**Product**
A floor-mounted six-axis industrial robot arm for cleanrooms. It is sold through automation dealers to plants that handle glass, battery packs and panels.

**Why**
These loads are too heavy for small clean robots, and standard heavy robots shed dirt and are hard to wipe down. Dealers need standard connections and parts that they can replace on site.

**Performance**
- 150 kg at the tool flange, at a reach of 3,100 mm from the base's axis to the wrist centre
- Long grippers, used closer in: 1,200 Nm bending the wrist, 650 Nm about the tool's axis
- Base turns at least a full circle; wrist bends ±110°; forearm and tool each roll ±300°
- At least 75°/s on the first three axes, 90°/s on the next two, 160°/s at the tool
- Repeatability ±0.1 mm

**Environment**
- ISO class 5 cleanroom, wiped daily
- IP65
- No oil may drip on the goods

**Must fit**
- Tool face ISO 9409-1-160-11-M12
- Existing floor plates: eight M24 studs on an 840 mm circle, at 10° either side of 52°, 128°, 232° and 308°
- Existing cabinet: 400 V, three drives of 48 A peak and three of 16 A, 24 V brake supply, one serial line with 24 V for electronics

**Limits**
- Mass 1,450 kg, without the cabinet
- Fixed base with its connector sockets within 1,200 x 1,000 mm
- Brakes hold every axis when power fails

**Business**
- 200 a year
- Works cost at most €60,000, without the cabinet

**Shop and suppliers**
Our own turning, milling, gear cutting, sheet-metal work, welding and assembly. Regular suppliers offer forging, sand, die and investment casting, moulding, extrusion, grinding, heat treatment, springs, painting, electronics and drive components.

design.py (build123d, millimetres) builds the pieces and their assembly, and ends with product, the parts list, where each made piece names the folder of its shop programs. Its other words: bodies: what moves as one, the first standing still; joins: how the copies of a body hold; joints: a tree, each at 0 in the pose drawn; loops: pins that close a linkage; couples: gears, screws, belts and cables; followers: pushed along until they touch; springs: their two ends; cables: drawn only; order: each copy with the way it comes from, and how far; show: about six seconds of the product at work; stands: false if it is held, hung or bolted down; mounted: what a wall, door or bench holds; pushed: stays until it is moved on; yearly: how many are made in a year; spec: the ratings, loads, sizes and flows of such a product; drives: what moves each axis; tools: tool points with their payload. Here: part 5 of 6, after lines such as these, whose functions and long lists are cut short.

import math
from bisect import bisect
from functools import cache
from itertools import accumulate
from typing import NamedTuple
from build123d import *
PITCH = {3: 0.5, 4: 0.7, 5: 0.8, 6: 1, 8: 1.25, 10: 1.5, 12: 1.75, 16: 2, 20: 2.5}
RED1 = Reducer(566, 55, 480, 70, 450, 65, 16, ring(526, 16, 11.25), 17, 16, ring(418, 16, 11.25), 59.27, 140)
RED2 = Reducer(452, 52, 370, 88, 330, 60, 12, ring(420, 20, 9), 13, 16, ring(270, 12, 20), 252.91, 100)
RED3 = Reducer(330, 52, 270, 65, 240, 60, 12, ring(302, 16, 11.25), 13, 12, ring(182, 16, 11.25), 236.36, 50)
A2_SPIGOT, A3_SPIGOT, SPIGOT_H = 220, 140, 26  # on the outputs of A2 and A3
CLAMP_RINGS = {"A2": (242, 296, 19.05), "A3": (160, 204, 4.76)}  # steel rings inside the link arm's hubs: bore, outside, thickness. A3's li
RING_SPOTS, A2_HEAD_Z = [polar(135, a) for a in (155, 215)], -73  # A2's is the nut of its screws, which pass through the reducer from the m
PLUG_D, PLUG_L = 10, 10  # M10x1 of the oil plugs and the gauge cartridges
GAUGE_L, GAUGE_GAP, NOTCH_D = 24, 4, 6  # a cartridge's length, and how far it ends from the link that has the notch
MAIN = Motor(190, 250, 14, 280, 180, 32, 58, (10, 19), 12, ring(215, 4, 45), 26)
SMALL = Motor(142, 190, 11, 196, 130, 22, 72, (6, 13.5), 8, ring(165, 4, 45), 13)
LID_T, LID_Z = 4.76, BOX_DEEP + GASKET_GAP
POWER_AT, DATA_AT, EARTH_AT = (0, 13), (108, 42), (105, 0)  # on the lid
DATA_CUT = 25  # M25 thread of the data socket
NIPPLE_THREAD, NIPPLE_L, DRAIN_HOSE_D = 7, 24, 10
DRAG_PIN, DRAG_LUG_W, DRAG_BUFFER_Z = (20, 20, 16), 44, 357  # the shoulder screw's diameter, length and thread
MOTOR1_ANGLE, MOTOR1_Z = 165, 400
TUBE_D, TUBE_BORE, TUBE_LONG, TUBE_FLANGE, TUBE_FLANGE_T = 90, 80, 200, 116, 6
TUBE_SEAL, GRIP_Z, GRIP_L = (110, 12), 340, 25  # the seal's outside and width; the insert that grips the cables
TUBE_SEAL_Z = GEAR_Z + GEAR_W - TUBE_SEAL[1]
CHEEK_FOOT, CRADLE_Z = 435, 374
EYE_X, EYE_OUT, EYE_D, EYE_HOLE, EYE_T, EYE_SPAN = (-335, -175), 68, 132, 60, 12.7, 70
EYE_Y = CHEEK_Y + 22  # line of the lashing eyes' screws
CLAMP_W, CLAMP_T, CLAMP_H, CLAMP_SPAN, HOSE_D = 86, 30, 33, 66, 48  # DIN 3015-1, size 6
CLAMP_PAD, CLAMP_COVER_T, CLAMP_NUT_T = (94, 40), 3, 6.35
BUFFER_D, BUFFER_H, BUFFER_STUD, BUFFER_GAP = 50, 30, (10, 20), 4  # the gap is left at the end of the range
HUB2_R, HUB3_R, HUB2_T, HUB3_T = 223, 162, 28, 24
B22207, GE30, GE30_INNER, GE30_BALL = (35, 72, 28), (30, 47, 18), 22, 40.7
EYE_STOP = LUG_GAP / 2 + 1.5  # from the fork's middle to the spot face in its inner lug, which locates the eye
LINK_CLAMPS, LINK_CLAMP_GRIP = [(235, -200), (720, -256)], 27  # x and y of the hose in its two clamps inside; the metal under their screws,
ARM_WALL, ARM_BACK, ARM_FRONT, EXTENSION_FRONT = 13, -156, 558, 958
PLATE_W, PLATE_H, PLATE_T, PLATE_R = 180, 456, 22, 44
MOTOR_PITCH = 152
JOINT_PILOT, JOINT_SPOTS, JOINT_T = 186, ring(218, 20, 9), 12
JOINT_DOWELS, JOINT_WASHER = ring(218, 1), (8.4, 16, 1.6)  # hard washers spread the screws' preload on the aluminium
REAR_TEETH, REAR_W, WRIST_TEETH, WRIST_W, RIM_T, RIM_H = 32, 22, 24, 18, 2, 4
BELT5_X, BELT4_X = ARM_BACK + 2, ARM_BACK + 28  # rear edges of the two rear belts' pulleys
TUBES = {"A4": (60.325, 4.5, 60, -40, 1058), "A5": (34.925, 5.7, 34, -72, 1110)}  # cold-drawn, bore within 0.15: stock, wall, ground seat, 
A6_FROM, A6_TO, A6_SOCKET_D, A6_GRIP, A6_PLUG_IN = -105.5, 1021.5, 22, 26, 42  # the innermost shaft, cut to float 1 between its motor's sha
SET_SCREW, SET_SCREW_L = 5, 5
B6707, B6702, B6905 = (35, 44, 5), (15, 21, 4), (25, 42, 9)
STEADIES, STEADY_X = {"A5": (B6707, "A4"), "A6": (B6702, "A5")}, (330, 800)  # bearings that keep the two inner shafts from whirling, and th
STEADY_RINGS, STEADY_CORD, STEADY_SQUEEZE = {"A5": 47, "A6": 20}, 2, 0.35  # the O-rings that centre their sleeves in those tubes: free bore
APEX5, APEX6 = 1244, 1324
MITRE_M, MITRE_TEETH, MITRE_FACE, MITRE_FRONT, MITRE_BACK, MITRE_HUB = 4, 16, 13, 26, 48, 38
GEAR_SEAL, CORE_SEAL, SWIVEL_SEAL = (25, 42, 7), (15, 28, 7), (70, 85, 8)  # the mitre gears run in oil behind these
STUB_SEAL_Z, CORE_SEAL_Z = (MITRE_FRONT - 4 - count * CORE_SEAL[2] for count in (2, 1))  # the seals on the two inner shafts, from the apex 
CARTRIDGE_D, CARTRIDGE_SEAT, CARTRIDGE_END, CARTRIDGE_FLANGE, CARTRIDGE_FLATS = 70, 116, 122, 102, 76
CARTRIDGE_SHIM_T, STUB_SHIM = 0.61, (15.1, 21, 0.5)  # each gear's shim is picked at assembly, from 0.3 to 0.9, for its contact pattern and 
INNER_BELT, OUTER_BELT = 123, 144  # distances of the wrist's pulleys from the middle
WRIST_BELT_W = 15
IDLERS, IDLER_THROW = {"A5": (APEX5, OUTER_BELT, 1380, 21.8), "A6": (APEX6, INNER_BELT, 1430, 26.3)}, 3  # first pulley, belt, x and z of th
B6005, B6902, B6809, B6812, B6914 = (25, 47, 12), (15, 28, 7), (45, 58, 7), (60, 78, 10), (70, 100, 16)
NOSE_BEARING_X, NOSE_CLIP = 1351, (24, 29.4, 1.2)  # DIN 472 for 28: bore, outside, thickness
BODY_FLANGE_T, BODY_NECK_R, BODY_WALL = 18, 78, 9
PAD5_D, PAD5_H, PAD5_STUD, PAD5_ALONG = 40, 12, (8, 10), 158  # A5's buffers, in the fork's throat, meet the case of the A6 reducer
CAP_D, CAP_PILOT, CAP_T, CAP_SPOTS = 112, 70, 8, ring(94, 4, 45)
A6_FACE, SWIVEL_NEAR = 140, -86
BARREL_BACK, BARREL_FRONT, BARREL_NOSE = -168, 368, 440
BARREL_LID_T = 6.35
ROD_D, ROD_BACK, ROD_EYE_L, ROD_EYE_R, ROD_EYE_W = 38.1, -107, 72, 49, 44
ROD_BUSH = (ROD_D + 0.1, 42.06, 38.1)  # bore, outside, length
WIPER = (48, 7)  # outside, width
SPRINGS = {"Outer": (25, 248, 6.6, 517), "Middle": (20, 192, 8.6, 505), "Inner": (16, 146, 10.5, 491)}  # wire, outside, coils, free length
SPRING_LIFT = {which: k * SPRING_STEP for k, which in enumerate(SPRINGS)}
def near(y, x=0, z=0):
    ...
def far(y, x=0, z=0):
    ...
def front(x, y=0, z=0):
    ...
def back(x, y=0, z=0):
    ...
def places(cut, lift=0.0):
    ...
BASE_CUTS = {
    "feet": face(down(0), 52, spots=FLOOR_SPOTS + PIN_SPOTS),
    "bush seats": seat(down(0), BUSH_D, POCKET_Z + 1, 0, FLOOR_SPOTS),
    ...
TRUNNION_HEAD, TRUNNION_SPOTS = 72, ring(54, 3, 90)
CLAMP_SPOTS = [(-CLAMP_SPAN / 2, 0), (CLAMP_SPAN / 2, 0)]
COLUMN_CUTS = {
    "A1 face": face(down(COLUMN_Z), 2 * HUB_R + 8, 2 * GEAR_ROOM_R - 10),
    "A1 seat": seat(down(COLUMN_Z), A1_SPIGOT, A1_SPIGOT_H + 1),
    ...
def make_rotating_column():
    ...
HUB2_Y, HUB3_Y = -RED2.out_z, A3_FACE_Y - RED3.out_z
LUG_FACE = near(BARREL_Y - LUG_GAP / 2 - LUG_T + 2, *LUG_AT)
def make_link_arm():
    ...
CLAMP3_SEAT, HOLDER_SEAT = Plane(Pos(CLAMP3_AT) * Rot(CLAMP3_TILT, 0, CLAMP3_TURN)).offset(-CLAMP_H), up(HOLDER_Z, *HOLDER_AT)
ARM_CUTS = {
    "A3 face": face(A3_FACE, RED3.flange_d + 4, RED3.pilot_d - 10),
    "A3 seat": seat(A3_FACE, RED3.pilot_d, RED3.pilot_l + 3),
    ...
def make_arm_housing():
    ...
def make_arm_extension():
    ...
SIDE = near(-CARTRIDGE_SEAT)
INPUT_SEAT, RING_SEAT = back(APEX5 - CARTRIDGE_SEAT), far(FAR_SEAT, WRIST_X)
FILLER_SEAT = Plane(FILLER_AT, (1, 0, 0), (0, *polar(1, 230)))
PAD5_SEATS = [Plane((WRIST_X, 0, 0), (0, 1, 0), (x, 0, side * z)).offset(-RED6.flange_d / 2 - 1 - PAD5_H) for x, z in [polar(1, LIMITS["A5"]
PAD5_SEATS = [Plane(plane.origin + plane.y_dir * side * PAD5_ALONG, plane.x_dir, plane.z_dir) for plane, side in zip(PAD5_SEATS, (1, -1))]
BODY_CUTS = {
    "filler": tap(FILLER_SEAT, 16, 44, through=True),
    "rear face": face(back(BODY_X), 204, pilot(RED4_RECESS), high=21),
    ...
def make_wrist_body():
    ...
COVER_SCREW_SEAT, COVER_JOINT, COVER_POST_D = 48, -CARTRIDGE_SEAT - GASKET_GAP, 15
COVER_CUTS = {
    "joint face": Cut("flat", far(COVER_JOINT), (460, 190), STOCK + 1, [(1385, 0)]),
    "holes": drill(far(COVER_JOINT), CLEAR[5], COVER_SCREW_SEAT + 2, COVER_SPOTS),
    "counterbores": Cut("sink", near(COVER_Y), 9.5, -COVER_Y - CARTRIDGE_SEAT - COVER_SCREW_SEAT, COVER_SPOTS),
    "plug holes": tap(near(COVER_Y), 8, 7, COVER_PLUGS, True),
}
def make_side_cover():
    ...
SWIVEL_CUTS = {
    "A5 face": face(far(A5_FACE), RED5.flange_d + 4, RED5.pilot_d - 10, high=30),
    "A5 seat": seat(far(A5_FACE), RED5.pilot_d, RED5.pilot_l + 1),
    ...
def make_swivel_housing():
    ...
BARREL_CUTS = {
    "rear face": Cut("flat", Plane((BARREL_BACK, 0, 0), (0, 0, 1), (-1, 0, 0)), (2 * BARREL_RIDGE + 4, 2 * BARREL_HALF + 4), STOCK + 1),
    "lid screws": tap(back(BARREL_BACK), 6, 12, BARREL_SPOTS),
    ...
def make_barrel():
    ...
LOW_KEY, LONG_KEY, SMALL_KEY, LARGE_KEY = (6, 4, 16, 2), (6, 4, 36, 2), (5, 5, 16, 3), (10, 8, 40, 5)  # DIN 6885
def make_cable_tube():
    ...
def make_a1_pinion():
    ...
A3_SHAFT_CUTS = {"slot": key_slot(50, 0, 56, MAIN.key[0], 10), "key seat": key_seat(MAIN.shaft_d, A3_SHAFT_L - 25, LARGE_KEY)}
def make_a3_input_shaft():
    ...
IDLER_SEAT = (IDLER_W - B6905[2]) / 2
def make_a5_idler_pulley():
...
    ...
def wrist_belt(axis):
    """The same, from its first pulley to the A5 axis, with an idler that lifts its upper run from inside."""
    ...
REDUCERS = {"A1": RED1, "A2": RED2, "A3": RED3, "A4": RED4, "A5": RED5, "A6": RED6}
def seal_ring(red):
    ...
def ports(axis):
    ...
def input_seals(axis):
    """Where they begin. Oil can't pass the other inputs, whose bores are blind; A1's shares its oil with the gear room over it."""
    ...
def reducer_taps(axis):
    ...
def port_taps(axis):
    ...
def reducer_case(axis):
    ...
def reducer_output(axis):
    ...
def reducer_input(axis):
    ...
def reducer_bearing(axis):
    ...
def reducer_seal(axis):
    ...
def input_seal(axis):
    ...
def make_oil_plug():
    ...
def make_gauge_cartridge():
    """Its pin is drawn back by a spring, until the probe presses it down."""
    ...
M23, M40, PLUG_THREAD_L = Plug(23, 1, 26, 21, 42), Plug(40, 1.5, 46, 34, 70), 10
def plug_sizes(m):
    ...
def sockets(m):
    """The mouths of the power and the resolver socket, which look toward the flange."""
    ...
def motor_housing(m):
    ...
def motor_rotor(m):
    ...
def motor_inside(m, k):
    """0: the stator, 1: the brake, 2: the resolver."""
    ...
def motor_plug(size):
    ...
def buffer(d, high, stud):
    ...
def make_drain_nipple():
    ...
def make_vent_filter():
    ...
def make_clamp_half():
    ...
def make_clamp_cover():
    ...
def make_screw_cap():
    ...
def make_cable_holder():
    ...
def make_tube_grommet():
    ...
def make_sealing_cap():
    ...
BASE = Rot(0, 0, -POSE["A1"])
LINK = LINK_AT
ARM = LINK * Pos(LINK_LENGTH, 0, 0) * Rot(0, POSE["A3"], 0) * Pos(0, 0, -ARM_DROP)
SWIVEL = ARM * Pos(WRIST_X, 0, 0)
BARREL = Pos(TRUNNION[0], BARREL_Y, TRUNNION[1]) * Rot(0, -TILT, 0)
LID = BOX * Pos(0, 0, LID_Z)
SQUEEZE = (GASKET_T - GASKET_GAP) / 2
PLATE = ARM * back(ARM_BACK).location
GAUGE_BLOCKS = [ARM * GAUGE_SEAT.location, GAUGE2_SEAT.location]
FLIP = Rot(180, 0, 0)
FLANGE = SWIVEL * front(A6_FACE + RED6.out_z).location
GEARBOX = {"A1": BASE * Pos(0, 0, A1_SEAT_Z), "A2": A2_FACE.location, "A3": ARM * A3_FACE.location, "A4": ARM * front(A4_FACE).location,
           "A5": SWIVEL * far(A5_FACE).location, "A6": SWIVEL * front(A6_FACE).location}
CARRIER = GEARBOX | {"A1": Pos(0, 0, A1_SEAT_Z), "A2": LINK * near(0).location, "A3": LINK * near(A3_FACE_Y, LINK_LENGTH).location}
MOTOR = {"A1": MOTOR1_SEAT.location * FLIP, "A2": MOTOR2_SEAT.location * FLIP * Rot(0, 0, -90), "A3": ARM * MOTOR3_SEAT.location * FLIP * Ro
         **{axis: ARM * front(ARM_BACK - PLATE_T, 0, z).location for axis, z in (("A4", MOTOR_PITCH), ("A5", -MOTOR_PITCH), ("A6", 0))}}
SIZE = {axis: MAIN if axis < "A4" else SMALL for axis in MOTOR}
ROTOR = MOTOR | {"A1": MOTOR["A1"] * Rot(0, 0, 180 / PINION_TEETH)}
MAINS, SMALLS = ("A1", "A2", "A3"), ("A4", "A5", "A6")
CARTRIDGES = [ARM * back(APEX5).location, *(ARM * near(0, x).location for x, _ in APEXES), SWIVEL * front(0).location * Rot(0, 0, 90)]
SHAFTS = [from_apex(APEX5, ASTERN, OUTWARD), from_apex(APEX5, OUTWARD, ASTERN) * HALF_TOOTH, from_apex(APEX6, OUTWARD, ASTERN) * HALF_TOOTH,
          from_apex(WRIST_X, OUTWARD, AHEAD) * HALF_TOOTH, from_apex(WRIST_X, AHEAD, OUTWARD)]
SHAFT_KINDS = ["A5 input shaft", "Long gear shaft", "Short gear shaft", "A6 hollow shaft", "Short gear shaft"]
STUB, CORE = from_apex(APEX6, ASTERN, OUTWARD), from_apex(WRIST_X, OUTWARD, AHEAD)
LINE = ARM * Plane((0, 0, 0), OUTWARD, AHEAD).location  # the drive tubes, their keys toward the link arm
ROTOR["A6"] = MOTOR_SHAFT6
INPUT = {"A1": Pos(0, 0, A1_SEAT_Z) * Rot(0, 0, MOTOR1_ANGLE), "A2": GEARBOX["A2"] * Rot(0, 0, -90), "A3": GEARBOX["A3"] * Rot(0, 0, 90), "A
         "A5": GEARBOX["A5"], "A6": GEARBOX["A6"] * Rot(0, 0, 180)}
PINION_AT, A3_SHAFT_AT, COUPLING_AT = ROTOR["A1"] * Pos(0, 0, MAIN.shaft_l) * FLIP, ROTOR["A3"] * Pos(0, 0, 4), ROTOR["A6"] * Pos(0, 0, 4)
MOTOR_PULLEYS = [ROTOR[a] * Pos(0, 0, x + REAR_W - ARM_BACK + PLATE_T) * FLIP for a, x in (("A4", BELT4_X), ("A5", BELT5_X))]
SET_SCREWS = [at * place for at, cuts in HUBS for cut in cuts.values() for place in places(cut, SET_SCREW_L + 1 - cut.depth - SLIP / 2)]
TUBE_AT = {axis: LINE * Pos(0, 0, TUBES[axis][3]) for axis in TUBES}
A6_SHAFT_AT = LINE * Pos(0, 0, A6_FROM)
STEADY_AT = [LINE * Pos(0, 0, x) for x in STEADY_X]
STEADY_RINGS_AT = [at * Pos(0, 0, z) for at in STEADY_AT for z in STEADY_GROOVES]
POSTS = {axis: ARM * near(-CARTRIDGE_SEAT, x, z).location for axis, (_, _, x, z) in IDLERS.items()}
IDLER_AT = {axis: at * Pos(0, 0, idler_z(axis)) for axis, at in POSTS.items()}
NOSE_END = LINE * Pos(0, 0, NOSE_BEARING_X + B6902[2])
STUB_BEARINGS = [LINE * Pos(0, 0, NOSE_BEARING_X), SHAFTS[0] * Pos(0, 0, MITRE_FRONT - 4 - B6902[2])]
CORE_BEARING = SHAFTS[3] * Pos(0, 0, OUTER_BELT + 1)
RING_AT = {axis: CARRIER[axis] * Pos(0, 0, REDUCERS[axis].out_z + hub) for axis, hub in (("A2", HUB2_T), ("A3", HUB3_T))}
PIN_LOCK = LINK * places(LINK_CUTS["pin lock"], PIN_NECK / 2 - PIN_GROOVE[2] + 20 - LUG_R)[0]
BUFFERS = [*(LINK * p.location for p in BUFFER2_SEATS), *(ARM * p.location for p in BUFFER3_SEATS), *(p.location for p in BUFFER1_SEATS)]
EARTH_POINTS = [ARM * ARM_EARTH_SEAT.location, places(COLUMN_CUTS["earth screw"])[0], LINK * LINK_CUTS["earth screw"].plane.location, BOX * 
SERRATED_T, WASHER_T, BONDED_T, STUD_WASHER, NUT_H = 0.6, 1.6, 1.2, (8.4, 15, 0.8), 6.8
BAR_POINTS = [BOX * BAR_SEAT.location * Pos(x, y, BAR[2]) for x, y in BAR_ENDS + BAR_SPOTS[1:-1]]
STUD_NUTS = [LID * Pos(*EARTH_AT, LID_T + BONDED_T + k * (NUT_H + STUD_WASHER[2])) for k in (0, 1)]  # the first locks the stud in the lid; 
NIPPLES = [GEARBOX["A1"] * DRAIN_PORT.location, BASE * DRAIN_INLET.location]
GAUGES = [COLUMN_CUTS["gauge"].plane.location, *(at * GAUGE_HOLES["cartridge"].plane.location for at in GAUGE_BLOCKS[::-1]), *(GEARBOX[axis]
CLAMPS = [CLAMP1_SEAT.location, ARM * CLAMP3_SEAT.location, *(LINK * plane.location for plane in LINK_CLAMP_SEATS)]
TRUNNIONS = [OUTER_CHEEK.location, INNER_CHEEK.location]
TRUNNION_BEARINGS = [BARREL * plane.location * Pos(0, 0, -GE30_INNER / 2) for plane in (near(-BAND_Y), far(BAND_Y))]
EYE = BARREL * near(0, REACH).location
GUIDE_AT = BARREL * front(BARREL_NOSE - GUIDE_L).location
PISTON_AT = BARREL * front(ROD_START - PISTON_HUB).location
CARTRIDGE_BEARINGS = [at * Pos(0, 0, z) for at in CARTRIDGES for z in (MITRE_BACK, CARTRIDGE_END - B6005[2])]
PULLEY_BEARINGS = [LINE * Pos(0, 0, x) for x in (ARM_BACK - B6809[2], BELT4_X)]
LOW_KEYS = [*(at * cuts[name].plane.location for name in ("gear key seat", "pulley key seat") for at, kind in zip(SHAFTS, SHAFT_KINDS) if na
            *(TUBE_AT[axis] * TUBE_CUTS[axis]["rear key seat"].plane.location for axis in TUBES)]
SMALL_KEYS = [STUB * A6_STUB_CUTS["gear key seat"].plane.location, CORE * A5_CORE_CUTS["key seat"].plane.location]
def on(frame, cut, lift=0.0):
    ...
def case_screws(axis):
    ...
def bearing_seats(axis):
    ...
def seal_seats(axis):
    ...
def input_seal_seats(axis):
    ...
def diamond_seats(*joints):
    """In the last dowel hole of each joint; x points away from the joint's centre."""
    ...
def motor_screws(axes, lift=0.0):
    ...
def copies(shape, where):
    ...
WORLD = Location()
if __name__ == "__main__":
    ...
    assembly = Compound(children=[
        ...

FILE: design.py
        *copies(cap_screw(5, 16), [at * Pos(0, 0, SERRATED_T) for at in BAR_POINTS[:2]]),  # Bar screw
        *copies(cap_screw(5, 8), [at * Pos(0, 0, SERRATED_T) for at in BAR_POINTS[2:]]),  # Terminal screw
        LID * Pos(*EARTH_AT, -STUD_WASHER[2]) * FLIP * cap_screw(8, 30),  # Earth stud-1
        *copies(sleeve(*STUD_WASHER), [LID * Pos(*EARTH_AT, -STUD_WASHER[2]), STUD_NUTS[0] * Pos(0, 0, NUT_H)]),  # Stud washer
        LID * Pos(*EARTH_AT, LID_T) * sleeve(8.4, 14, BONDED_T),  # Bonded seal-1
        *copies(nut(8, 13, NUT_H), STUD_NUTS),  # Earth nut

        GEARBOX["A1"] * reducer_case("A1"),  # A1 reducer case-1
        CARRIER["A1"] * reducer_output("A1"),  # A1 reducer output-1
        INPUT["A1"] * reducer_input("A1"),  # A1 reducer input-1
        *copies(reducer_bearing("A1"), bearing_seats("A1")),  # A1 main bearing
        *copies(reducer_seal("A1"), seal_seats("A1")),  # A1 lip seal
        *copies(input_seal("A1"), input_seal_seats("A1")),  # A1 input seal
        GEARBOX["A1"] * Pos(0, 0, 0.8) * o_ring(seal_ring(RED1), 3),  # A1 O-ring-1
        *copies(cap_screw(16, 70), case_screws("A1")),  # A1 case screw
        *copies(cap_screw(16, 160), on(WORLD, COLUMN_CUTS["A1 screws"], RED1.out_z + RED1.pilot_l - 1)),  # A1 output screw
        *copies(diamond_pin(12), diamond_seats("A1", "A2", "A3")),  # Large diamond pin
        Pos(0, 0, TUBE_SEAL_Z) * sleeve(TUBE_D - 0.6, TUBE_SEAL[0] + 0.3, TUBE_SEAL[1]),  # Tube seal-1

        make_rotating_column(),  # Rotating column-1
        Pos(0, 0, MOTOR1_Z) * make_cable_tube(),  # Cable tube-1
        *copies(cap_screw(5, 16), on(WORLD, COLUMN_CUTS["tube screws"], TUBE_FLANGE_T)),  # Tube screw
        Pos(0, 0, GRIP_Z) * make_tube_grommet(),  # Tube grommet-1
        *copies(make_screw_cap(), [*on(WORLD, COLUMN_CUTS["access hole"]), *on(WORLD, COLUMN_CUTS["gauge access"]), *on(ARM, ARM_CUTS["belt ports"]), *on(ARM * RING_SEAT.location, CENTRING_CAP_CUTS["access hole"])]),  # Access cap
        PINION_AT * make_a1_pinion(),  # A1 pinion-1
        *copies(set_screw(SET_SCREW, SET_SCREW_L), SET_SCREWS),  # Set screw
        *copies(make_lashing_eye(), [Pos(x, EYE_Y - EYE_OUT, CHEEK_FOOT - EYE_T) for x in EYE_X]),  # Lashing eye
        *copies(cap_screw(10, 25), on(WORLD, COLUMN_CUTS["eye screws"], EYE_T)),  # Eye screw
        *copies(make_clamp_half(), [at * half for at in CLAMPS for half in (WORLD, Pos(0, 0, 2 * CLAMP_H) * FLIP)]),  # Clamp half
        CLAMPS[1] * Pos(0, 0, 2 * CLAMP_H) * make_clamp_cover(),  # Clamp cover-1
        *copies(cap_screw(6, 80), [at * Pos(x, y, 2 * CLAMP_H + cover) for at, cover in zip(CLAMPS, (0, CLAMP_COVER_T)) for x, y in CLAMP_SPOTS]),  # Clamp screw
        *copies(make_clamp_nut_plate(), [at * Pos(0, 0, 2 * CLAMP_H) for at in CLAMPS[2:]]),  # Clamp nut plate
        *copies(cap_screw(6, 100), [at * Pos(x, y, -LINK_CLAMP_GRIP) * FLIP for at in CLAMPS[2:] for x, y in CLAMP_SPOTS]),  # Link clamp screw

        *copies(motor_housing(MAIN), [MOTOR[a] for a in MAINS]),  # Main motor housing
        *copies(motor_rotor(MAIN), [ROTOR[a] for a in MAINS]),  # Main motor rotor
        *copies(motor_inside(MAIN, 0), [MOTOR[a] for a in MAINS]),  # Main motor stator
        *copies(motor_inside(MAIN, 1), [MOTOR[a] for a in MAINS]),  # Main motor brake
        *copies(motor_inside(MAIN, 2), [MOTOR[a] for a in MAINS]),  # Main motor resolver
        *copies(cap_screw(12, 30), motor_screws(MAINS)),  # Main motor screw
        *copies(motor_housing(SMALL), [MOTOR[a] for a in SMALLS]),  # Wrist motor housing
        *copies(motor_rotor(SMALL), [ROTOR[a] for a in SMALLS]),  # Wrist motor rotor
        *copies(motor_inside(SMALL, 0), [MOTOR[a] for a in SMALLS]),  # Wrist motor stator
        *copies(motor_inside(SMALL, 1), [MOTOR[a] for a in SMALLS]),  # Wrist motor brake
        *copies(motor_inside(SMALL, 2), [MOTOR[a] for a in SMALLS]),  # Wrist motor resolver
        *copies(cap_screw(8, 25), motor_screws(SMALLS, WASHER_T)),  # Wrist motor screw
        *copies(sleeve(8.4, 16, WASHER_T), motor_screws(SMALLS)),  # Motor washer
        *copies(motor_plug(M40), [MOTOR[a] * sockets(MAIN)[0].location for a in MAINS]),  # Main power plug
        *copies(motor_plug(M23), [MOTOR[a] * sockets(SMALL)[0].location for a in SMALLS]),  # Power plug
        *copies(motor_plug(M23), [MOTOR[a] * sockets(SIZE[a])[1].location for a in MOTOR]),  # Resolver plug
        *copies(make_oil_plug(), [GEARBOX[a] * port.location for a in GEARBOX for port in ports(a)] + on(WORLD, COLUMN_CUTS["gear filler"]) + on(SWIVEL, SWIVEL_CUTS["filler"], -1)
                + on(BASE, BASE_CUTS["drain"])),  # Oil plug
        *copies(make_drain_nipple(), NIPPLES),  # Drain nipple
        *copies(make_gauge_cartridge(), GAUGES),  # Gauge cartridge

        GEARBOX["A2"] * reducer_case("A2"),  # A2 reducer case-1
        CARRIER["A2"] * reducer_output("A2"),  # A2 reducer output-1
        INPUT["A2"] * reducer_input("A2"),  # A2 reducer input-1
        *copies(reducer_bearing("A2"), bearing_seats("A2")),  # A2 main bearing
        *copies(reducer_seal("A2"), seal_seats("A2")),  # A2 lip seal
        *copies(input_seal("A2"), input_seal_seats("A2")),  # A2 input seal
        GEARBOX["A2"] * Pos(0, 0, 0.8) * o_ring(seal_ring(RED2), 3),  # A2 O-ring-1
        *copies(cap_screw(12, 60), case_screws("A2")),  # A2 case screw
        RING_AT["A2"] * make_a2_clamp_ring(),  # A2 clamp ring-1
        *copies(sunk_screw(5, 30), on(RING_AT["A2"], RING_CUTS["holes"])),  # Ring screw
        *copies(cap_screw(16, 180), [CARRIER["A2"] * Pos(x, y, A2_HEAD_Z) * FLIP for x, y in RED2.out_spots]),  # A2 output screw
        LINK * make_link_arm(),  # Link arm-1
        LINK * far(HUB_COVER_Y).location * make_hub_cover(),  # Hub cover-1
        LINK * far(HUB_COVER_Y).location * sleeve(8.4, 16, HUB2_Y - SPIGOT_H - HUB_COVER_Y),  # Cover spacer-1
        LINK * near(HUB_COVER_Y - HUB_COVER_T).location * button_screw(8, 40),  # Hub cover screw-1
        *copies(buffer(BUFFER_D, BUFFER_H, BUFFER_STUD), BUFFERS),  # Stop buffer

        BARREL * make_barrel(),  # Barrel-1
        BARREL * back(BARREL_BACK).location * make_barrel_lid(),  # Barrel lid-1
        *copies(cap_screw(6, 16), on(BARREL, BARREL_CUTS["lid screws"], BARREL_LID_T)),  # Barrel screw
        *copies(make_vent_filter(), on(BARREL, BARREL_CUTS["vents"])),  # Vent filter
        GUIDE_AT * make_rod_guide(),  # Rod guide-1
        *copies(sleeve(*ROD_BUSH), [GUIDE_AT * Pos(0, 0, z) for z in BUSH_Z]),  # Rod bush
        BARREL * front(BARREL_NOSE - WIPER[1]).location * shaft_seal((ROD_D, *WIPER)),  # Rod wiper-1
        BARREL * front(ROD_START).location * make_piston_rod(),  # Piston rod-1
        PISTON_AT * make_spring_piston(),  # Spring piston-1
        PISTON_AT * Pos(0, 0, 2) * FLIP * cap_screw(20, 60),  # Piston screw-1
        PISTON_AT * make_outer_spring(),  # Outer spring-1
        PISTON_AT * Pos(0, 0, SPRING_LIFT["Middle"]) * make_middle_spring(),  # Middle spring-1
        PISTON_AT * Pos(0, 0, SPRING_LIFT["Inner"]) * make_inner_spring(),  # Inner spring-1
        EYE * make_rod_eye(),  # Rod eye-1
        BARREL * front(REACH - ROD_EYE_L + 25).location * make_eye_stud(),  # Eye stud-1
        EYE * Pos(0, 0, -B22207[2] / 2) * outer_ring(B22207),  # Eye bearing outer ring-1
        EYE * Pos(0, 0, -B22207[2] / 2) * inner_ring(B22207),  # Eye bearing inner ring-1

        EYE * Pos(0, 0, B22207[2] / 2) * circlip(EYE_CLIP),  # Eye circlip-1
        EYE * Pos(0, 0, -EYE_STOP) * make_eye_spacer(),  # Eye spacer-1
        LINK * LUG_FACE.location * make_eye_pin(),  # Eye pin-1
        PIN_LOCK * set_screw(8, 20),  # Pin lock screw-1
        *copies(make_trunnion_bearing_outer_ring(), TRUNNION_BEARINGS),  # Trunnion bearing outer ring
        *copies(make_trunnion_bearing_inner_ring(), TRUNNION_BEARINGS),  # Trunnion bearing inner ring
        *copies(make_trunnion_pin(), TRUNNIONS),  # Trunnion pin
        *copies(cap_screw(6, 14), [at * Pos(x, y, 4) for at in TRUNNIONS for x, y in TRUNNION_SPOTS]),  # Trunnion screw

        GEARBOX["A3"] * reducer_case("A3"),  # A3 reducer case-1
        CARRIER["A3"] * reducer_output("A3"),  # A3 reducer output-1
        INPUT["A3"] * reducer_input("A3"),  # A3 reducer input-1
        *copies(reducer_bearing("A3"), bearing_seats("A3")),  # A3 main bearing
        *copies(reducer_seal("A3"), seal_seats("A3")),  # A3 lip seal
        *copies(input_seal("A3"), input_seal_seats("A3")),  # A3 input seal
        GEARBOX["A3"] * Pos(0, 0, 0.8) * o_ring(seal_ring(RED3), 3),  # A3 O-ring-1
        *copies(cap_screw(12, 60), case_screws("A3")),  # A3 case screw
        RING_AT["A3"] * make_a3_clamp_ring(),  # A3 clamp ring-1
        CARRIER["A3"] * Pos(0, 0, RED3.out_z) * make_friction_shim(),  # A3 friction shim-1
        *copies(cap_screw(12, 50), on(CARRIER["A3"], reducer_taps("A3")["link"], HUB3_T + CLAMP_RINGS["A3"][2])),  # A3 output screw
        A3_SHAFT_AT * make_a3_input_shaft(),  # A3 input shaft-1
        A3_SHAFT_AT * A3_SHAFT_CUTS["key seat"].plane.location * key(LARGE_KEY),  # Large key-1
        ARM * make_arm_housing(),  # Arm housing-1
        *copies(make_gauge_block(), GAUGE_BLOCKS),  # Gauge block
        *copies(cap_screw(6, 30), on(ARM, ARM_CUTS["gauge screws"], 20) + on(WORLD, COLUMN_CUTS["gauge screws"], 20)),  # Gauge screw
        ARM * HOLDER_SEAT.location * make_cable_holder(),  # Cable holder-1
        *copies(cap_screw(5, 16), on(ARM, ARM_CUTS["holder screws"], 8)),  # Holder screw
        *copies(cap_screw(5, 8), [at * Pos(0, 0, SERRATED_T) for at in EARTH_POINTS[:3]]),  # Earth screw
        *copies(sleeve(5.3, 10, SERRATED_T), EARTH_POINTS + BAR_POINTS),  # Serrated washer
        *copies(dowel(8), on(ARM, ARM_CUTS["plate dowels"], -8)[:1]),  # Small dowel
        *copies(collared_pin(8), diamond_seats("plate", "extension")),  # Collared diamond pin
        *copies(diamond_pin(8), diamond_seats("A6")),  # Small diamond pin
        PLATE * make_motor_plate(),  # Motor plate-1
        *copies(cap_screw(8, 40), on(ARM, ARM_CUTS["plate screws"], PLATE_T)),  # Plate screw
        PLATE * make_tube_support(),  # Tube support-1
        *copies(sunk_screw(5, 16), on(PLATE, PLATE_CUTS["support holes"])),  # Support screw
        ARM * front(ARM_FRONT).location * make_arm_extension(),  # Arm extension-1
        *copies(sleeve(*JOINT_WASHER), on(ARM, ARM_CUTS["front screws"], JOINT_T)),  # Extension washer
        *copies(cap_screw(8, 30), on(ARM, ARM_CUTS["front screws"], JOINT_T + JOINT_WASHER[2])),  # Extension screw

        *copies(make_motor_pulley(), MOTOR_PULLEYS),  # Motor pulley
        LINE * Pos(0, 0, BELT4_X) * make_a4_tube_pulley(),  # A4 tube pulley-1
        LINE * Pos(0, 0, BELT5_X) * make_a5_tube_pulley(),  # A5 tube pulley-1
        COUPLING_AT * make_a6_coupling(),  # A6 coupling-1
        *copies(belt(REAR_TEETH, MOTOR_PITCH, 20), [ARM * front(x + 1).location * Rot(0, 0, a) for x, a in ((BELT4_X, 90), (BELT5_X, -90))]),  # Rear belt
        *copies(outer_ring(B6809), PULLEY_BEARINGS),  # Pulley bearing outer ring
        *copies(inner_ring(B6809), PULLEY_BEARINGS),  # Pulley bearing inner ring
        TUBE_AT["A4"] * make_a4_drive_tube(),  # A4 drive tube-1
        TUBE_AT["A4"] * TUBE_CUTS["A4"]["front key seat"].plane.location * key(LONG_KEY),  # Long key-1
        TUBE_AT["A5"] * make_a5_drive_tube(),  # A5 drive tube-1
        A6_SHAFT_AT * make_a6_drive_shaft(),  # A6 drive shaft-1
        LINE * Pos(0, 0, A6_TO - A6_GRIP) * make_a6_socket(),  # A6 socket-1
        *copies(inner_ring(B6707), STEADY_AT),  # A5 steady inner ring
        *copies(outer_ring(B6707), STEADY_AT),  # A5 steady outer ring
        *copies(make_a5_steady_sleeve(), STEADY_AT),  # A5 steady sleeve
        *copies(o_ring(steady_floor("A5"), STEADY_CORD), STEADY_RINGS_AT),  # A5 steady O-ring
        *copies(inner_ring(B6702), STEADY_AT),  # A6 steady inner ring
        *copies(outer_ring(B6702), STEADY_AT),  # A6 steady outer ring
        *copies(make_a6_steady_sleeve(), STEADY_AT),  # A6 steady sleeve
        *copies(o_ring(steady_floor("A6"), STEADY_CORD), STEADY_RINGS_AT),  # A6 steady O-ring
        ARM * front(EXTENSION_FRONT).location * make_a4_housing(),  # A4 housing-1
        LINE * Pos(0, 0, EXTENSION_FRONT - 8) * outer_ring(B6812),  # Tube bearing outer ring-1
        LINE * Pos(0, 0, EXTENSION_FRONT - 8) * inner_ring(B6812),  # Tube bearing inner ring-1

        GEARBOX["A4"] * reducer_case("A4"),  # A4 reducer case-1
        CARRIER["A4"] * reducer_output("A4"),  # A4 reducer output-1
        INPUT["A4"] * reducer_input("A4"),  # A4 reducer input-1
        *copies(reducer_bearing("A4"), bearing_seats("A4")),  # A4 main bearing
        *copies(reducer_seal("A4"), seal_seats("A4")),  # A4 lip seal
        *copies(input_seal("A4"), input_seal_seats("A4")),  # A4 input seal
        *copies(cap_screw(10, 150), case_screws("A4")),  # A4 case screw
        *copies(cap_screw(8, 30), on(CARRIER["A4"], reducer_taps("A4")["link"], BODY_FLANGE_T)),  # A4 output screw
        *copies(diamond_pin(10), diamond_seats("A4")),  # Wrist diamond pin
        ARM * make_wrist_body(),  # Wrist body-1
        *copies(buffer(PAD5_D, PAD5_H, PAD5_STUD), [ARM * plane.location for plane in PAD5_SEATS]),  # Wrist buffer
        ARM * FILLER_SEAT.location * make_screw_cap(),  # Filler cap-1
        ARM * SIDE.offset(-SQUEEZE).location * make_cover_gasket(),  # Cover gasket-1
        ARM * make_side_cover(),  # Side cover-1
        *copies(cap_screw(5, 55), on(ARM, BODY_CUTS["cover screws"], COVER_SCREW_SEAT)),  # Cover screw
        *copies(set_screw(8, 6), on(ARM, COVER_CUTS["plug holes"])),  # Cover plug
        *copies(make_bearing_cartridge(), CARTRIDGES),  # Bearing cartridge
        *copies(make_cartridge_shim(), [at * Pos(0, 0, CARTRIDGE_SEAT) for at in CARTRIDGES]),  # Cartridge shim
        *copies(sunk_screw(5, 16), [p for at in CARTRIDGES for p in on(at, CARTRIDGE_CUTS["holes"])]),  # Cartridge screw
        *copies(outer_ring(B6005), CARTRIDGE_BEARINGS),  # Gear bearing outer ring
        *copies(inner_ring(B6005), CARTRIDGE_BEARINGS),  # Gear bearing inner ring
        *copies(shaft_seal(GEAR_SEAL), [at * Pos(0, 0, CARTRIDGE_END - B6005[2] - GEAR_SEAL[2] - 1) for at in CARTRIDGES]),  # Gear seal
        SHAFTS[0] * make_a5_input_shaft(),  # A5 input shaft-1
        SHAFTS[1] * make_long_gear_shaft(),  # Long gear shaft-1
        *copies(make_short_gear_shaft(), SHAFTS[2::2]),  # Short gear shaft
        SHAFTS[3] * make_a6_hollow_shaft(),  # A6 hollow shaft-1
        *copies(make_mitre_gear(), SHAFTS),  # Mitre gear
        *copies(key(LOW_KEY), LOW_KEYS),  # Low key
        STUB * make_a6_stub_shaft(),  # A6 stub shaft-1
        STUB * make_stub_mitre_gear(),  # Stub mitre gear-1
        STUB * Pos(0, 0, MITRE_FRONT - STUB_SHIM[2]) * sleeve(*STUB_SHIM),  # Stub shim-1
        STUB * Pos(0, 0, STUB_FRONT + B6902[2]) * make_stub_spacer(),  # Stub spacer-1
        NOSE_END * circlip(NOSE_CLIP),  # Nose circlip-1
        NOSE_END * sleeve(*STUB_WASHER),  # Stub washer-1
        NOSE_END * Pos(0, 0, STUB_WASHER[2]) * button_screw(6, 16),  # Stub screw-1
        CORE * make_a5_core_shaft(),  # A5 core shaft-1
        CORE * DRAW_SCREW.plane.offset(CORE_WEB).location * cap_screw(6, 20),  # Draw screw-1
        *copies(key(SMALL_KEY), SMALL_KEYS),  # Small key
        *copies(shaft_seal(CORE_SEAL), [SHAFTS[k] * Pos(0, 0, z) for k, z in ((0, STUB_SEAL_Z), (3, CORE_SEAL_Z))]),  # Core seal
        *copies(outer_ring(B6902), STUB_BEARINGS),  # Stub bearing outer ring
        *copies(inner_ring(B6902), STUB_BEARINGS),  # Stub bearing inner ring
        CORE_BEARING * outer_ring(B6905),  # Core bearing outer ring-1
        CORE_BEARING * inner_ring(B6905),  # Core bearing inner ring-1
        *copies(make_sealing_cap(), [NOSE_END * Pos(0, 0, 2.5), *on(WORLD, COLUMN_CUTS["A2 access holes"], -15)]),  # Sealing cap
        *copies(make_wrist_pulley(), [SHAFTS[1] * Pos(0, 0, OUTER_BELT + PULLEY_L) * FLIP, SHAFTS[2] * Pos(0, 0, INNER_BELT + PULLEY_L) * FLIP, SHAFTS[3] * Pos(0, 0, INNER_BELT)]),  # Wrist pulley
        CORE * Pos(0, 0, OUTER_BELT) * make_core_pulley(),  # Core pulley-1
        ARM * SIDE.location * Pos(APEX5, 0, idler_z("A5", WRIST_BELT_W)) * wrist_belt("A5"),  # A5 belt-1
        ARM * SIDE.location * Pos(APEX6, 0, idler_z("A6", WRIST_BELT_W)) * wrist_belt("A6"),  # A6 belt-1
        POSTS["A5"] * make_a5_idler_post(),  # A5 idler post-1
        POSTS["A6"] * make_a6_idler_post(),  # A6 idler post-1
        POSTS["A5"] * Pos(IDLER_THROW, 0, POST_GRIP["A5"]) * cap_screw(8, 45),  # A5 idler screw-1
        POSTS["A6"] * Pos(IDLER_THROW, 0, POST_GRIP["A6"]) * cap_screw(8, 25),  # A6 idler screw-1
        *copies(outer_ring(B6905), IDLER_AT.values()),  # Idler outer ring
        *copies(inner_ring(B6905), IDLER_AT.values()),  # Idler inner ring
        IDLER_AT["A5"] * Pos(0, 0, -IDLER_SEAT) * make_a5_idler_pulley(),  # A5 idler pulley-1
        IDLER_AT["A6"] * Pos(0, 0, -IDLER_SEAT) * make_a6_idler_pulley(),  # A6 idler pulley-1
        *copies(circlip(CIRCLIP), [at * Pos(0, 0, B6905[2] + 0.05) for at in IDLER_AT.values()]),  # Circlip
        ARM * RING_SEAT.location * make_centring_cap(),  # Centring cap-1
        *copies(button_screw(5, 16), on(ARM, BODY_CUTS["cap screws"], CAP_T)),  # Cap screw

        GEARBOX["A5"] * reducer_case("A5"),  # A5 reducer case-1
        CARRIER["A5"] * reducer_output("A5"),  # A5 reducer output-1
        INPUT["A5"] * reducer_input("A5"),  # A5 reducer input-1
        *copies(reducer_bearing("A5"), bearing_seats("A5")),  # A5 main bearing
        *copies(reducer_seal("A5"), seal_seats("A5")),  # A5 lip seal
        *copies(input_seal("A5"), input_seal_seats("A5")),  # A5 input seal
        *copies(cap_screw(8, 50), case_screws("A5")),  # A5 case screw
        *copies(cap_screw(10, 30), on(ARM, BODY_CUTS["ring holes"])),  # A5 output screw
        SWIVEL * make_swivel_housing(),  # Swivel housing-1
        SWIVEL * far(SWIVEL_NEAR).location * outer_ring(B6914),  # Swivel bearing outer ring-1
        SWIVEL * far(SWIVEL_NEAR).location * inner_ring(B6914),  # Swivel bearing inner ring-1
        SWIVEL * far(SWIVEL_NEAR + B6914[2] + 1).location * shaft_seal(SWIVEL_SEAL),  # Swivel seal-1

        GEARBOX["A6"] * reducer_case("A6"),  # A6 reducer case-1
        CARRIER["A6"] * reducer_output("A6"),  # A6 reducer output-1
        INPUT["A6"] * reducer_input("A6"),  # A6 reducer input-1
        *copies(reducer_bearing("A6"), bearing_seats("A6")),  # A6 main bearing
        *copies(reducer_seal("A6"), seal_seats("A6")),  # A6 lip seal
        *copies(input_seal("A6"), input_seal_seats("A6")),  # A6 input seal
        *copies(cap_screw(8, 50), case_screws("A6")),  # A6 case screw
        FLANGE * make_tool_flange(),  # Tool flange-1
        *copies(cap_screw(10, 35), on(FLANGE, TOOL_CUTS["counterbores"], -TOOL_CUTS["counterbores"].depth)),  # Flange screw
    ])


# ================================================================ the product
def every(name, count, first=1):
    return [f"{name}-{k}" for k in range(first, first + count)]


def one(*names):
    return [name if name[-1].isdigit() and "-" in name[-3:] else f"{name}-1" for name in names]


def spot(frame, *point):
    return [round(v, 3) for v in (frame * Pos(*point)).position]


def way(frame, *direction):
    return [round(v, 6) for v in (frame * Pos(*direction)).position - frame.position]


def made(name, material, finish):
    return {name: {"folder": name.lower().replace(" ", "_"), "material": material, "finish": finish}}


def bought(name, what, finish="stainless steel", **more):
    return {name: {"bought": what, "finish": finish, **more}}


def thread(male, d, pitch, start, end):
    return {"male": male, "d": d, "pitch": pitch, "from": list(start), "to": list(end)}


def tapped(cuts):
    return [thread(False, cut.d, cut.pitch, spot(at, 0, 0, 0), spot(at, 0, 0, -cut.depth)) for cut in cuts.values() for at in places(cut)]


def bearing(name, what):
    return bought(f"{name} outer ring", what, "steel") | bought(f"{name} inner ring", what, "steel")


def rings(name, k=1):
    return [f"{name} outer ring-{k}", f"{name} inner ring-{k}"]


WHITE, BLACK = "#ececf0 paint", "#101010 paint"
IRON, CAST_ALU, ALU, C45, CASE_STEEL = "ductile iron", "aluminium A356", "aluminium 6061-T6", "steel C45", "case-hardening steel 16MnCr5"
NUMBER = {axis: k for k, axis in enumerate(MOTOR, 1)}


def reducer_pieces(axis):
    """One bought unit; its cranks, discs and pins are left out"""
    red = REDUCERS[axis]
    what = f"{'hollow ' if axis in ('A1', 'A4') else ''}cycloidal reducer {red.flange_d} mm, {red.ratio}:1, oil-filled and sealed, with main bearings"
    share = lambda part: round(1000 * red.kg * part)
    return (bought(f"{axis} reducer case", what, WHITE, material="steel", grams=share(0.4), threads=tapped(port_taps(axis)))
            | bought(f"{axis} reducer output", what, WHITE if axis in ("A3", "A4", "A6") else "steel", material="steel", grams=share(0.53), threads=tapped(reducer_taps(axis)))
            | bought(f"{axis} reducer input", what, "steel", material="steel") | bought(f"{axis} main bearing", what, "steel", grams=share(0.024))
            | bought(f"{axis} lip seal", what, "black rubber", material="rubber FKM", grams=share(0.002)) | bought(f"{axis} input seal", what, "black rubber", material="rubber FKM"))


def motor_pieces(name, m, what):
    share = lambda part: round(1000 * m.kg * part)
    mouths = [thread(False, size.thread, size.pitch, mouth.origin, mouth.offset(-PLUG_THREAD_L - 2).origin) for mouth, size in zip(sockets(m), plug_sizes(m))]
    return (bought(f"{name} housing", what, BLACK, material="aluminium", grams=share(0.24), threads=mouths) | bought(f"{name} rotor", what, "steel", grams=share(0.22))
            | bought(f"{name} stator", what, "copper", grams=share(0.42)) | bought(f"{name} brake", what, "blackened steel", grams=share(0.1)) | bought(f"{name} resolver", what, "brass", grams=share(0.02)))


def motor(axis, parts=("housing", "stator", "brake", "resolver", "rotor")):
    name, k = ("Main motor", NUMBER[axis]) if axis in MAINS else ("Wrist motor", NUMBER[axis] - 3)
    return [f"{name} {part}-{k}" for part in parts]


def motor_bolts(axis):
    return every("Main motor screw", 4, 4 * NUMBER[axis] - 3) if axis in MAINS else every("Wrist motor screw", 4, 4 * NUMBER[axis] - 15)


def plugs(axis):
    return [f"Main power plug-{NUMBER[axis]}" if axis in MAINS else f"Power plug-{NUMBER[axis] - 3}", f"Resolver plug-{NUMBER[axis]}"]


def motor_washers(axis):
    return [] if axis in MAINS else every("Motor washer", 4, 4 * NUMBER[axis] - 15)


def still_motor(axis):
    return motor(axis)[:4] + motor_bolts(axis) + motor_washers(axis) + plugs(axis)


def rotor(axis):
    return motor(axis)[4]


def case(axis):
    return [f"{axis} reducer case-1", *every(f"{axis} main bearing", 2), *every(f"{axis} lip seal", 2)]


def port_parts(axis):
    return [*every("Oil plug", 2, 2 * NUMBER[axis] - 1), f"Gauge cartridge-{NUMBER[axis]}"]


def case_bolts(axis):
    return every(f"{axis} case screw", len(REDUCERS[axis].case_spots))


def output_bolts(axis):
    return every("Flange screw" if axis == "A6" else f"{axis} output screw", len(REDUCERS[axis].out_spots))


def still_reducer(axis):
    return case(axis) + port_parts(axis) + case_bolts(axis) + ([f"{axis} O-ring-1"] if axis in MAINS else [])


def output(axis):
    return [f"{axis} reducer output-1", *every(f"{axis} input seal", len(input_seals(axis)))]


DOWEL_COPIES = {"A1": ["Large diamond pin-1"], "A2": ["Large diamond pin-2"], "A3": ["Large diamond pin-3"], "A4": ["Wrist diamond pin-1"], "A6": ["Small diamond pin-1"]}
PLATE_PINS, EXTENSION_PINS = ["Small dowel-1", "Collared diamond pin-1"], ["Collared diamond pin-2"]


def carrier(axis):
    return output(axis) + output_bolts(axis) + DOWEL_COPIES.get(axis, [])


GEAR_SHAFTS = [f"{kind}-{SHAFT_KINDS[:k].count(kind)}" for k, kind in enumerate(SHAFT_KINDS, 1)]


def steady(axis, part):
    return every(f"{axis} steady {part}", len(STEADY_RINGS_AT if part == "O-ring" else STEADY_AT))


def steady_outside(axis):
    return [copy for part in ("outer ring", "sleeve", "O-ring") for copy in steady(axis, part)]


def cartridge(k):
    return [f"Bearing cartridge-{k}", *every("Gear bearing outer ring", 2, 2 * k - 1), f"Gear seal-{k}", f"Cartridge shim-{k}", *every("Cartridge screw", 4, 4 * k - 3)]


def spindle(k):
    """The first has a spline in place of its second key."""
    return [GEAR_SHAFTS[k - 1], f"Mitre gear-{k}", *every("Gear bearing inner ring", 2, 2 * k - 1), f"Low key-{k}", *([f"Low key-{k + 4}"] if k > 1 else [])]


SCREWS = {"Skirt screw": "ISO7380 M5x12", "Box screw": "ISO4762 M8x20", "Board screw": "ISO4762 M3x8", "Lid screw": "ISO7380 M5x16", "Connector screw": "ISO4762 M6x10", "Earth stud": "ISO4762 M8x30",
          "Earth nut": "ISO4032 M8", "A1 case screw": "ISO4762 M16x70", "A1 output screw": "ISO4762 M16x160", "Tube screw": "ISO4762 M5x16", "Eye screw": "ISO4762 M10x25", "Clamp screw": "ISO4762 M6x80",
          "Link clamp screw": "ISO4762 M6x100", "Ring screw": "ISO10642 M5x30", "Cover plug": "ISO4026 M8x6",
          "Main motor screw": "ISO4762 M12x30", "Wrist motor screw": "ISO4762 M8x25", "A2 case screw": "ISO4762 M12x60", "A2 output screw": "ISO4762 M16x180", "Hub cover screw": "ISO7380 M8x40",
          "Barrel screw": "ISO4762 M6x16", "Piston screw": "ISO4762 M20x60", "Eye stud": "ROD M20x55", "Trunnion screw": "ISO4762 M6x14", "A3 case screw": "ISO4762 M12x60", "A3 output screw": "ISO4762 M12x50",
          "Gauge screw": "ISO4762 M6x30", "Holder screw": "ISO4762 M5x16", "Plate screw": "ISO4762 M8x40", "Extension screw": "ISO4762 M8x30", "A4 case screw": "ISO4762 M10x150",
          "A4 output screw": "ISO4762 M8x30", "Cover screw": "ISO4762 M5x55", "Cartridge screw": "ISO10642 M5x16", "Cap screw": "ISO7380 M5x16", "A5 case screw": "ISO4762 M8x50",
          "A5 output screw": "ISO4762 M10x30", "A6 case screw": "ISO4762 M8x50", "Flange screw": "ISO4762 M10x35", "Set screw": "ISO4026 M5x5", "Earth screw": "ISO4762 M5x8",
          "Base earth screw": "ISO4762 M5x16", "Hatch screw": "ISO7380 M5x10", "Pin lock screw": "ISO4026 M8x20", "Draw screw": "ISO4762 M6x20", "A5 idler screw": "ISO4762 M8x45",
          "A6 idler screw": "ISO4762 M8x25", "Motor washer": "ISO7089 M8", "Support screw": "ISO10642 M5x16", "Stub screw": "ISO7380 M6x16", "Bar screw": "ISO4762 M5x16", "Terminal screw": "ISO4762 M5x8"}
# Black and zinc-coated screws are class 12.9 (set screws 45H), the others stainless; the earth screws have serrated washers on bare metal, all others are set with thread locker
BLACK_SCREWS = ("A4 case screw", "A3 output screw", "Trunnion screw", "Set screw", "Pin lock screw")
STRONG_SCREWS = ("case screw", "output screw", "motor screw", "Plate screw", "Extension screw", "Flange screw", "Piston screw", "Eye stud", "Eye screw", "idler screw", "Draw screw", "Stub screw")


def stud_thread(d, length, pitch=0):
    return [thread(True, d, pitch or PITCH[d], (0, 0, 0), (0, 0, -length))]


PIECES = {}

for piece in (
        made("Base frame", IRON, WHITE), made("Foot bush", C45, "blackened steel"), made("Skirt", "stainless steel 304", "polished stainless steel"), made("Connector box", CAST_ALU, WHITE),
        made("Box lid", "stainless steel 304", "stainless steel"), made("Resolver board", "FR4", "green"), made("Rotating column", IRON, WHITE), made("Cable tube", C45, "blackened steel"),
        made("A1 pinion", CASE_STEEL, "steel"), made("Lashing eye", "structural steel S355", "#6b5844 paint"), made("Link arm", CAST_ALU, WHITE), made("Hub cover", "aluminium 3003-H14", WHITE),
        made("Barrel", IRON, BLACK), made("Barrel lid", "mild steel S235", BLACK), made("Rod guide", C45, "blackened steel"), made("Piston rod", "hardened shaft steel", "chrome"),
        made("Spring piston", C45, "blackened steel"), *(made(f"{which} spring", "spring steel", "blackened steel") for which in SPRINGS),
        made("Rod eye", IRON, "blackened steel"), made("Eye pin", "alloy steel 42CrMo4", "blackened steel"), made("Trunnion pin", "alloy steel 42CrMo4", "blackened steel"),
        made("A3 input shaft", "alloy steel 42CrMo4", "steel"), made("Arm housing", CAST_ALU, WHITE), made("Gauge block", ALU, "#101010 anodised"), made("Motor plate", ALU, WHITE),
        made("Arm extension", CAST_ALU, WHITE), made("Motor pulley", C45, "blackened steel"), made("A4 tube pulley", C45, "blackened steel"), made("A5 tube pulley", C45, "blackened steel"),
        made("A6 coupling", C45, "blackened steel"), *(made(f"{a} drive tube", "alloy steel 42CrMo4", "steel") for a in TUBES), made("A4 housing", ALU, WHITE), made("Wrist body", IRON, WHITE),
        made("Side cover", CAST_ALU, WHITE), made("Bearing cartridge", "aluminium 7075-T6", "aluminium"), *(made(name, "alloy steel 42CrMo4", "steel") for name in (*SHAFT_SHAPES, "A6 drive shaft", "A6 socket")),
        made("Mitre gear", CASE_STEEL, "steel"), made("Stub mitre gear", CASE_STEEL, "steel"), made("A6 stub shaft", "alloy steel 42CrMo4", "steel"), made("A5 core shaft", "alloy steel 42CrMo4", "steel"),
        made("Wrist pulley", C45, "blackened steel"), made("Core pulley", C45, "blackened steel"), made("Centring cap", ALU, WHITE), made("Swivel housing", CAST_ALU, WHITE),
        made("Tool flange", "stainless steel 303", "polished stainless steel"), *(made(f"{a} idler post", C45, "blackened steel") for a in IDLERS), made("Hatch", "stainless steel 304", "stainless steel"),
        *(made(f"{a} idler pulley", C45, "blackened steel") for a in IDLERS), *(made(f"{a} steady sleeve", C45, "blackened steel") for a in STEADIES), made("Tube support", C45, "blackened steel"),
        made("Stub spacer", C45, "steel"), made("Eye spacer", C45, "blackened steel"), made("Cartridge shim", "stainless steel 304", "stainless steel"), made("Earth bar", "brass C360", "tin"),
        made("Clamp nut plate", "stainless steel 304", "stainless steel"),
        made("Lid gasket", "rubber", "black rubber"), made("Cover gasket", "rubber", "black rubber"), made("Hatch gasket", "rubber", "black rubber"),
        *(made(name, "wear steel 450 HB", "zinc steel") for name in ("A3 clamp ring", "Drag stop")), made("A2 clamp ring", "structural steel S355", "zinc steel"),
        *(bought(name, what, "blackened steel" if name in BLACK_SCREWS else "zinc steel" if name.endswith(STRONG_SCREWS) else "stainless steel") for name, what in SCREWS.items()),
        *(reducer_pieces(axis) for axis in REDUCERS),
        *(bought(f"{a} O-ring", f"ORING {seal_ring(REDUCERS[a])}x3", "black rubber", material="rubber FKM") for a in MAINS),
        motor_pieces("Main motor", MAIN, "AC servomotor 400 V, 33 Nm, 70 Nm peak, 4000 rpm, shaft 32x58, with 24 V holding brake of 48 Nm, resolver and winding sensor"),
        motor_pieces("Wrist motor", SMALL, "AC servomotor 400 V, 11 Nm, 30 Nm peak, 4000 rpm, long shaft 22x72, with 24 V holding brake of 18 Nm, resolver and winding sensor"),
        bought("Main power plug", "keyed M40 power plug, 6 poles, 630 V 70 A", "nickel", grams=330, threads=stud_thread(M40.thread, PLUG_THREAD_L, M40.pitch)),
        bought("Power plug", "keyed M23 power plug, 6 poles, 630 V 30 A", "nickel", grams=110, threads=stud_thread(M23.thread, PLUG_THREAD_L, M23.pitch)),
        bought("Resolver plug", "keyed M23 signal plug, 12 poles", "nickel", grams=90, threads=stud_thread(M23.thread, PLUG_THREAD_L, M23.pitch)),
        bought("Oil plug", "magnetic oil plug DIN 906 M10x1", threads=stud_thread(PLUG_D, PLUG_L, 1)), bought("Gauge cartridge", "zeroing gauge cartridge M10x1", threads=stud_thread(PLUG_D, GAUGE_L, 1)),
        *(bought(name, "radial shaft seal {}x{}x{}".format(*size), "black rubber", material="rubber FKM") for name, size in (("Gear seal", GEAR_SEAL), ("Core seal", CORE_SEAL), ("Swivel seal", SWIVEL_SEAL))),
        bought("Rod wiper", "double-lip rod wiper 38.1x48x7", "black rubber", material="rubber NBR"), bought("Vent filter", "membrane vent M8, 0.2 micron", "black plastic", threads=stud_thread(8, 8)),
        bought("Small dowel", "ISO2338 8x16", "steel"), bought("Collared diamond pin", "diamond locating pin 8x16 with collar 10x2, shank m6, lands f7, hardened", "steel"),
        *(bought(f"{name} diamond pin", f"diamond locating pin {d}x{2 * d}, shank m6, lands f7, hardened", "steel") for name, d in (("Large", 12), ("Wrist", 10), ("Small", 8))),
        bought("Drag stop screw", "shoulder screw ISO 7379 20x20, M16", "blackened steel", threads=stud_thread(DRAG_PIN[2], 22)), bought("Circlip", "circlip DIN 471 25x1.2", "blackened steel"),
        bought("A3 friction shim", "diamond-coated friction shim 142x236x0.1, with 16 screw holes and a pin hole", "nickel", material="steel"),
        bought("Extension washer", "hardened washer 8.4x16x1.6, 300 HV", "zinc steel"), bought("Serrated washer", "serrated lock washer DIN 6798 A 5.3"), bought("Bonded seal", "bonded sealing washer 8.4x14"),
        bought("Stud washer", "serrated lock washer DIN 6798 A 8.4"), bought("Drain nipple", "push-lock hose nipple M10x1 for a 6 mm oil hose", "brass", threads=stud_thread(PLUG_D, NIPPLE_THREAD, 1)),
        bought("Eye circlip", "circlip DIN 472 72x2.5", "blackened steel"), bought("Rod bush", "PTFE-lined wrapped bush 38.1x42.06x38.1, maintenance-free", "bronze"),
        *(bought(f"{a} steady O-ring", f"ORING {bore}x{STEADY_CORD}", "black rubber", material="rubber NBR") for a, bore in STEADY_RINGS.items()),
        bought("Nose circlip", "circlip DIN 472 28x1.2", "blackened steel"), bought("Stub shim", "shim ring DIN 988 15x21x0.5", "steel"), bought("Stub washer", "hardened washer DIN 6340 6.4x17x3", "zinc steel"),
        bought("Tube seal", "radial shaft seal 90x110x12", "black rubber", material="rubber FKM"), bought("Sealing cap", "bore sealing cap 28x7", "black rubber", material="rubber NBR"),
        bought("Port grommet", "slit multi-cable grommet 70, strain relief and seal", "black rubber", material="rubber EPDM"),
        bought("Tube grommet", "slit multi-cable grommet 80, strain relief and seal", "black rubber", material="rubber EPDM"),
        bought("Stop buffer", "polyurethane stop buffer 50x30 with stud M10x20", "black plastic", grams=110, threads=stud_thread(*BUFFER_STUD)),
        bought("Wrist buffer", "polyurethane stop buffer 40x12 with stud M8x10", "black plastic", grams=35, threads=stud_thread(*PAD5_STUD)),
        bought("Clamp half", "hose clamp half DIN 3015-1 size 6, ribbed, 48 mm", "black plastic", material="PA6"), bought("Clamp cover", "cover plate DIN 3015-1 size 6"), bought("Cover spacer", "spacer sleeve 8.4x16x26"),
        *(bought(name, "screw cap M16 with seal", "black plastic", threads=stud_thread(16, 14)) for name in ("Filler cap", "Access cap")),
        bought("Cable holder", "slit strain-relief block for eight cables", "black plastic", material="PA6"),
        bought("Motor connector", "heavy-duty bulkhead connector 48 B, 690 V, 9 poles of 70 A and 24 of 16 A", "grey paint", grams=900),
        bought("Data socket", "M23 data socket, 17 poles, M25 thread", "nickel", grams=60, threads=stud_thread(DATA_CUT, 14, 1.5)),
        bought("Socket nut", "lock nut M25x1.5", "nickel", threads=[thread(False, DATA_CUT, 1.5, (0, 0, 0), (0, 0, 5))]),
        bought("Low key", "parallel key DIN 6885 6x4x16", "steel"), bought("Small key", "parallel key DIN 6885 5x5x16", "steel"), bought("Large key", "parallel key DIN 6885 10x8x40", "steel"),
        bought("Long key", "parallel key DIN 6885 6x4x36", "steel"),
        bought("Rear belt", "pair of high-power toothed belts HTD 560-8M-10", "black rubber", material="rubber CR"), bought("A5 belt", "pair of high-power toothed belts HTD 712-8M-7.5", "black rubber", material="rubber CR"),
        bought("A6 belt", "pair of high-power toothed belts HTD 552-8M-7.5", "black rubber", material="rubber CR"),
        # all bearings have seals on both sides
        bearing("Core bearing", "ball bearing 6905-2RS"), bearing("Idler", "ball bearing 6905-2RS"), bearing("A5 steady", "ball bearing 6707-2RS"), bearing("A6 steady", "ball bearing 6702-2RS"),
        bearing("Gear bearing", "BEARING 6005"), bearing("Stub bearing", "BEARING 6902"), bearing("Pulley bearing", "ball bearing 6809-2RS"), bearing("Tube bearing", "ball bearing 6812-2RS"),
        bearing("Swivel bearing", "ball bearing 6914-2RS"), bearing("Trunnion bearing", "spherical plain bearing GE 30 UK-2RS"), bearing("Eye bearing", "sealed spherical roller bearing BS2-2207-2RS, 35x72x28")):
    PIECES |= piece

ACCESS_SEALS = every("Sealing cap", len(RED2.out_spots), 2)
BODIES = {
    "base": one("Base frame"),
    "column": [*one("Rotating column", "Cable tube", "Tube grommet", "Oil plug-13", "Earth screw-2", "Serrated washer-2", "Gauge cartridge-1", "Gauge block-2"), *carrier("A1"), *every("Tube screw", 4),
               *every("Lashing eye", 2), *every("Eye screw", 4), *every("Clamp half", 2), *every("Clamp screw", 2), *every("Access cap", 2), *every("Stop buffer", 2, 5), *every("Gauge screw", 2, 3),
               *still_motor("A1"), *still_motor("A2"), *still_reducer("A2"), *every("Trunnion pin", 2), *every("Trunnion screw", 6), *every("Trunnion bearing inner ring", 2), *ACCESS_SEALS],
    "link arm": [*one("Link arm", "Hub cover", "Cover spacer", "Hub cover screw", "Eye pin", "Pin lock screw", "Eye spacer", "A2 clamp ring", "A3 clamp ring", "A3 friction shim", "Earth screw-3", "Serrated washer-3"),
                 "Eye bearing inner ring-1", *carrier("A2"), *carrier("A3"), *every("Stop buffer", 2), *every("Ring screw", 2), *every("Clamp half", 4, 5), *every("Clamp nut plate", 2), *every("Link clamp screw", 4)],
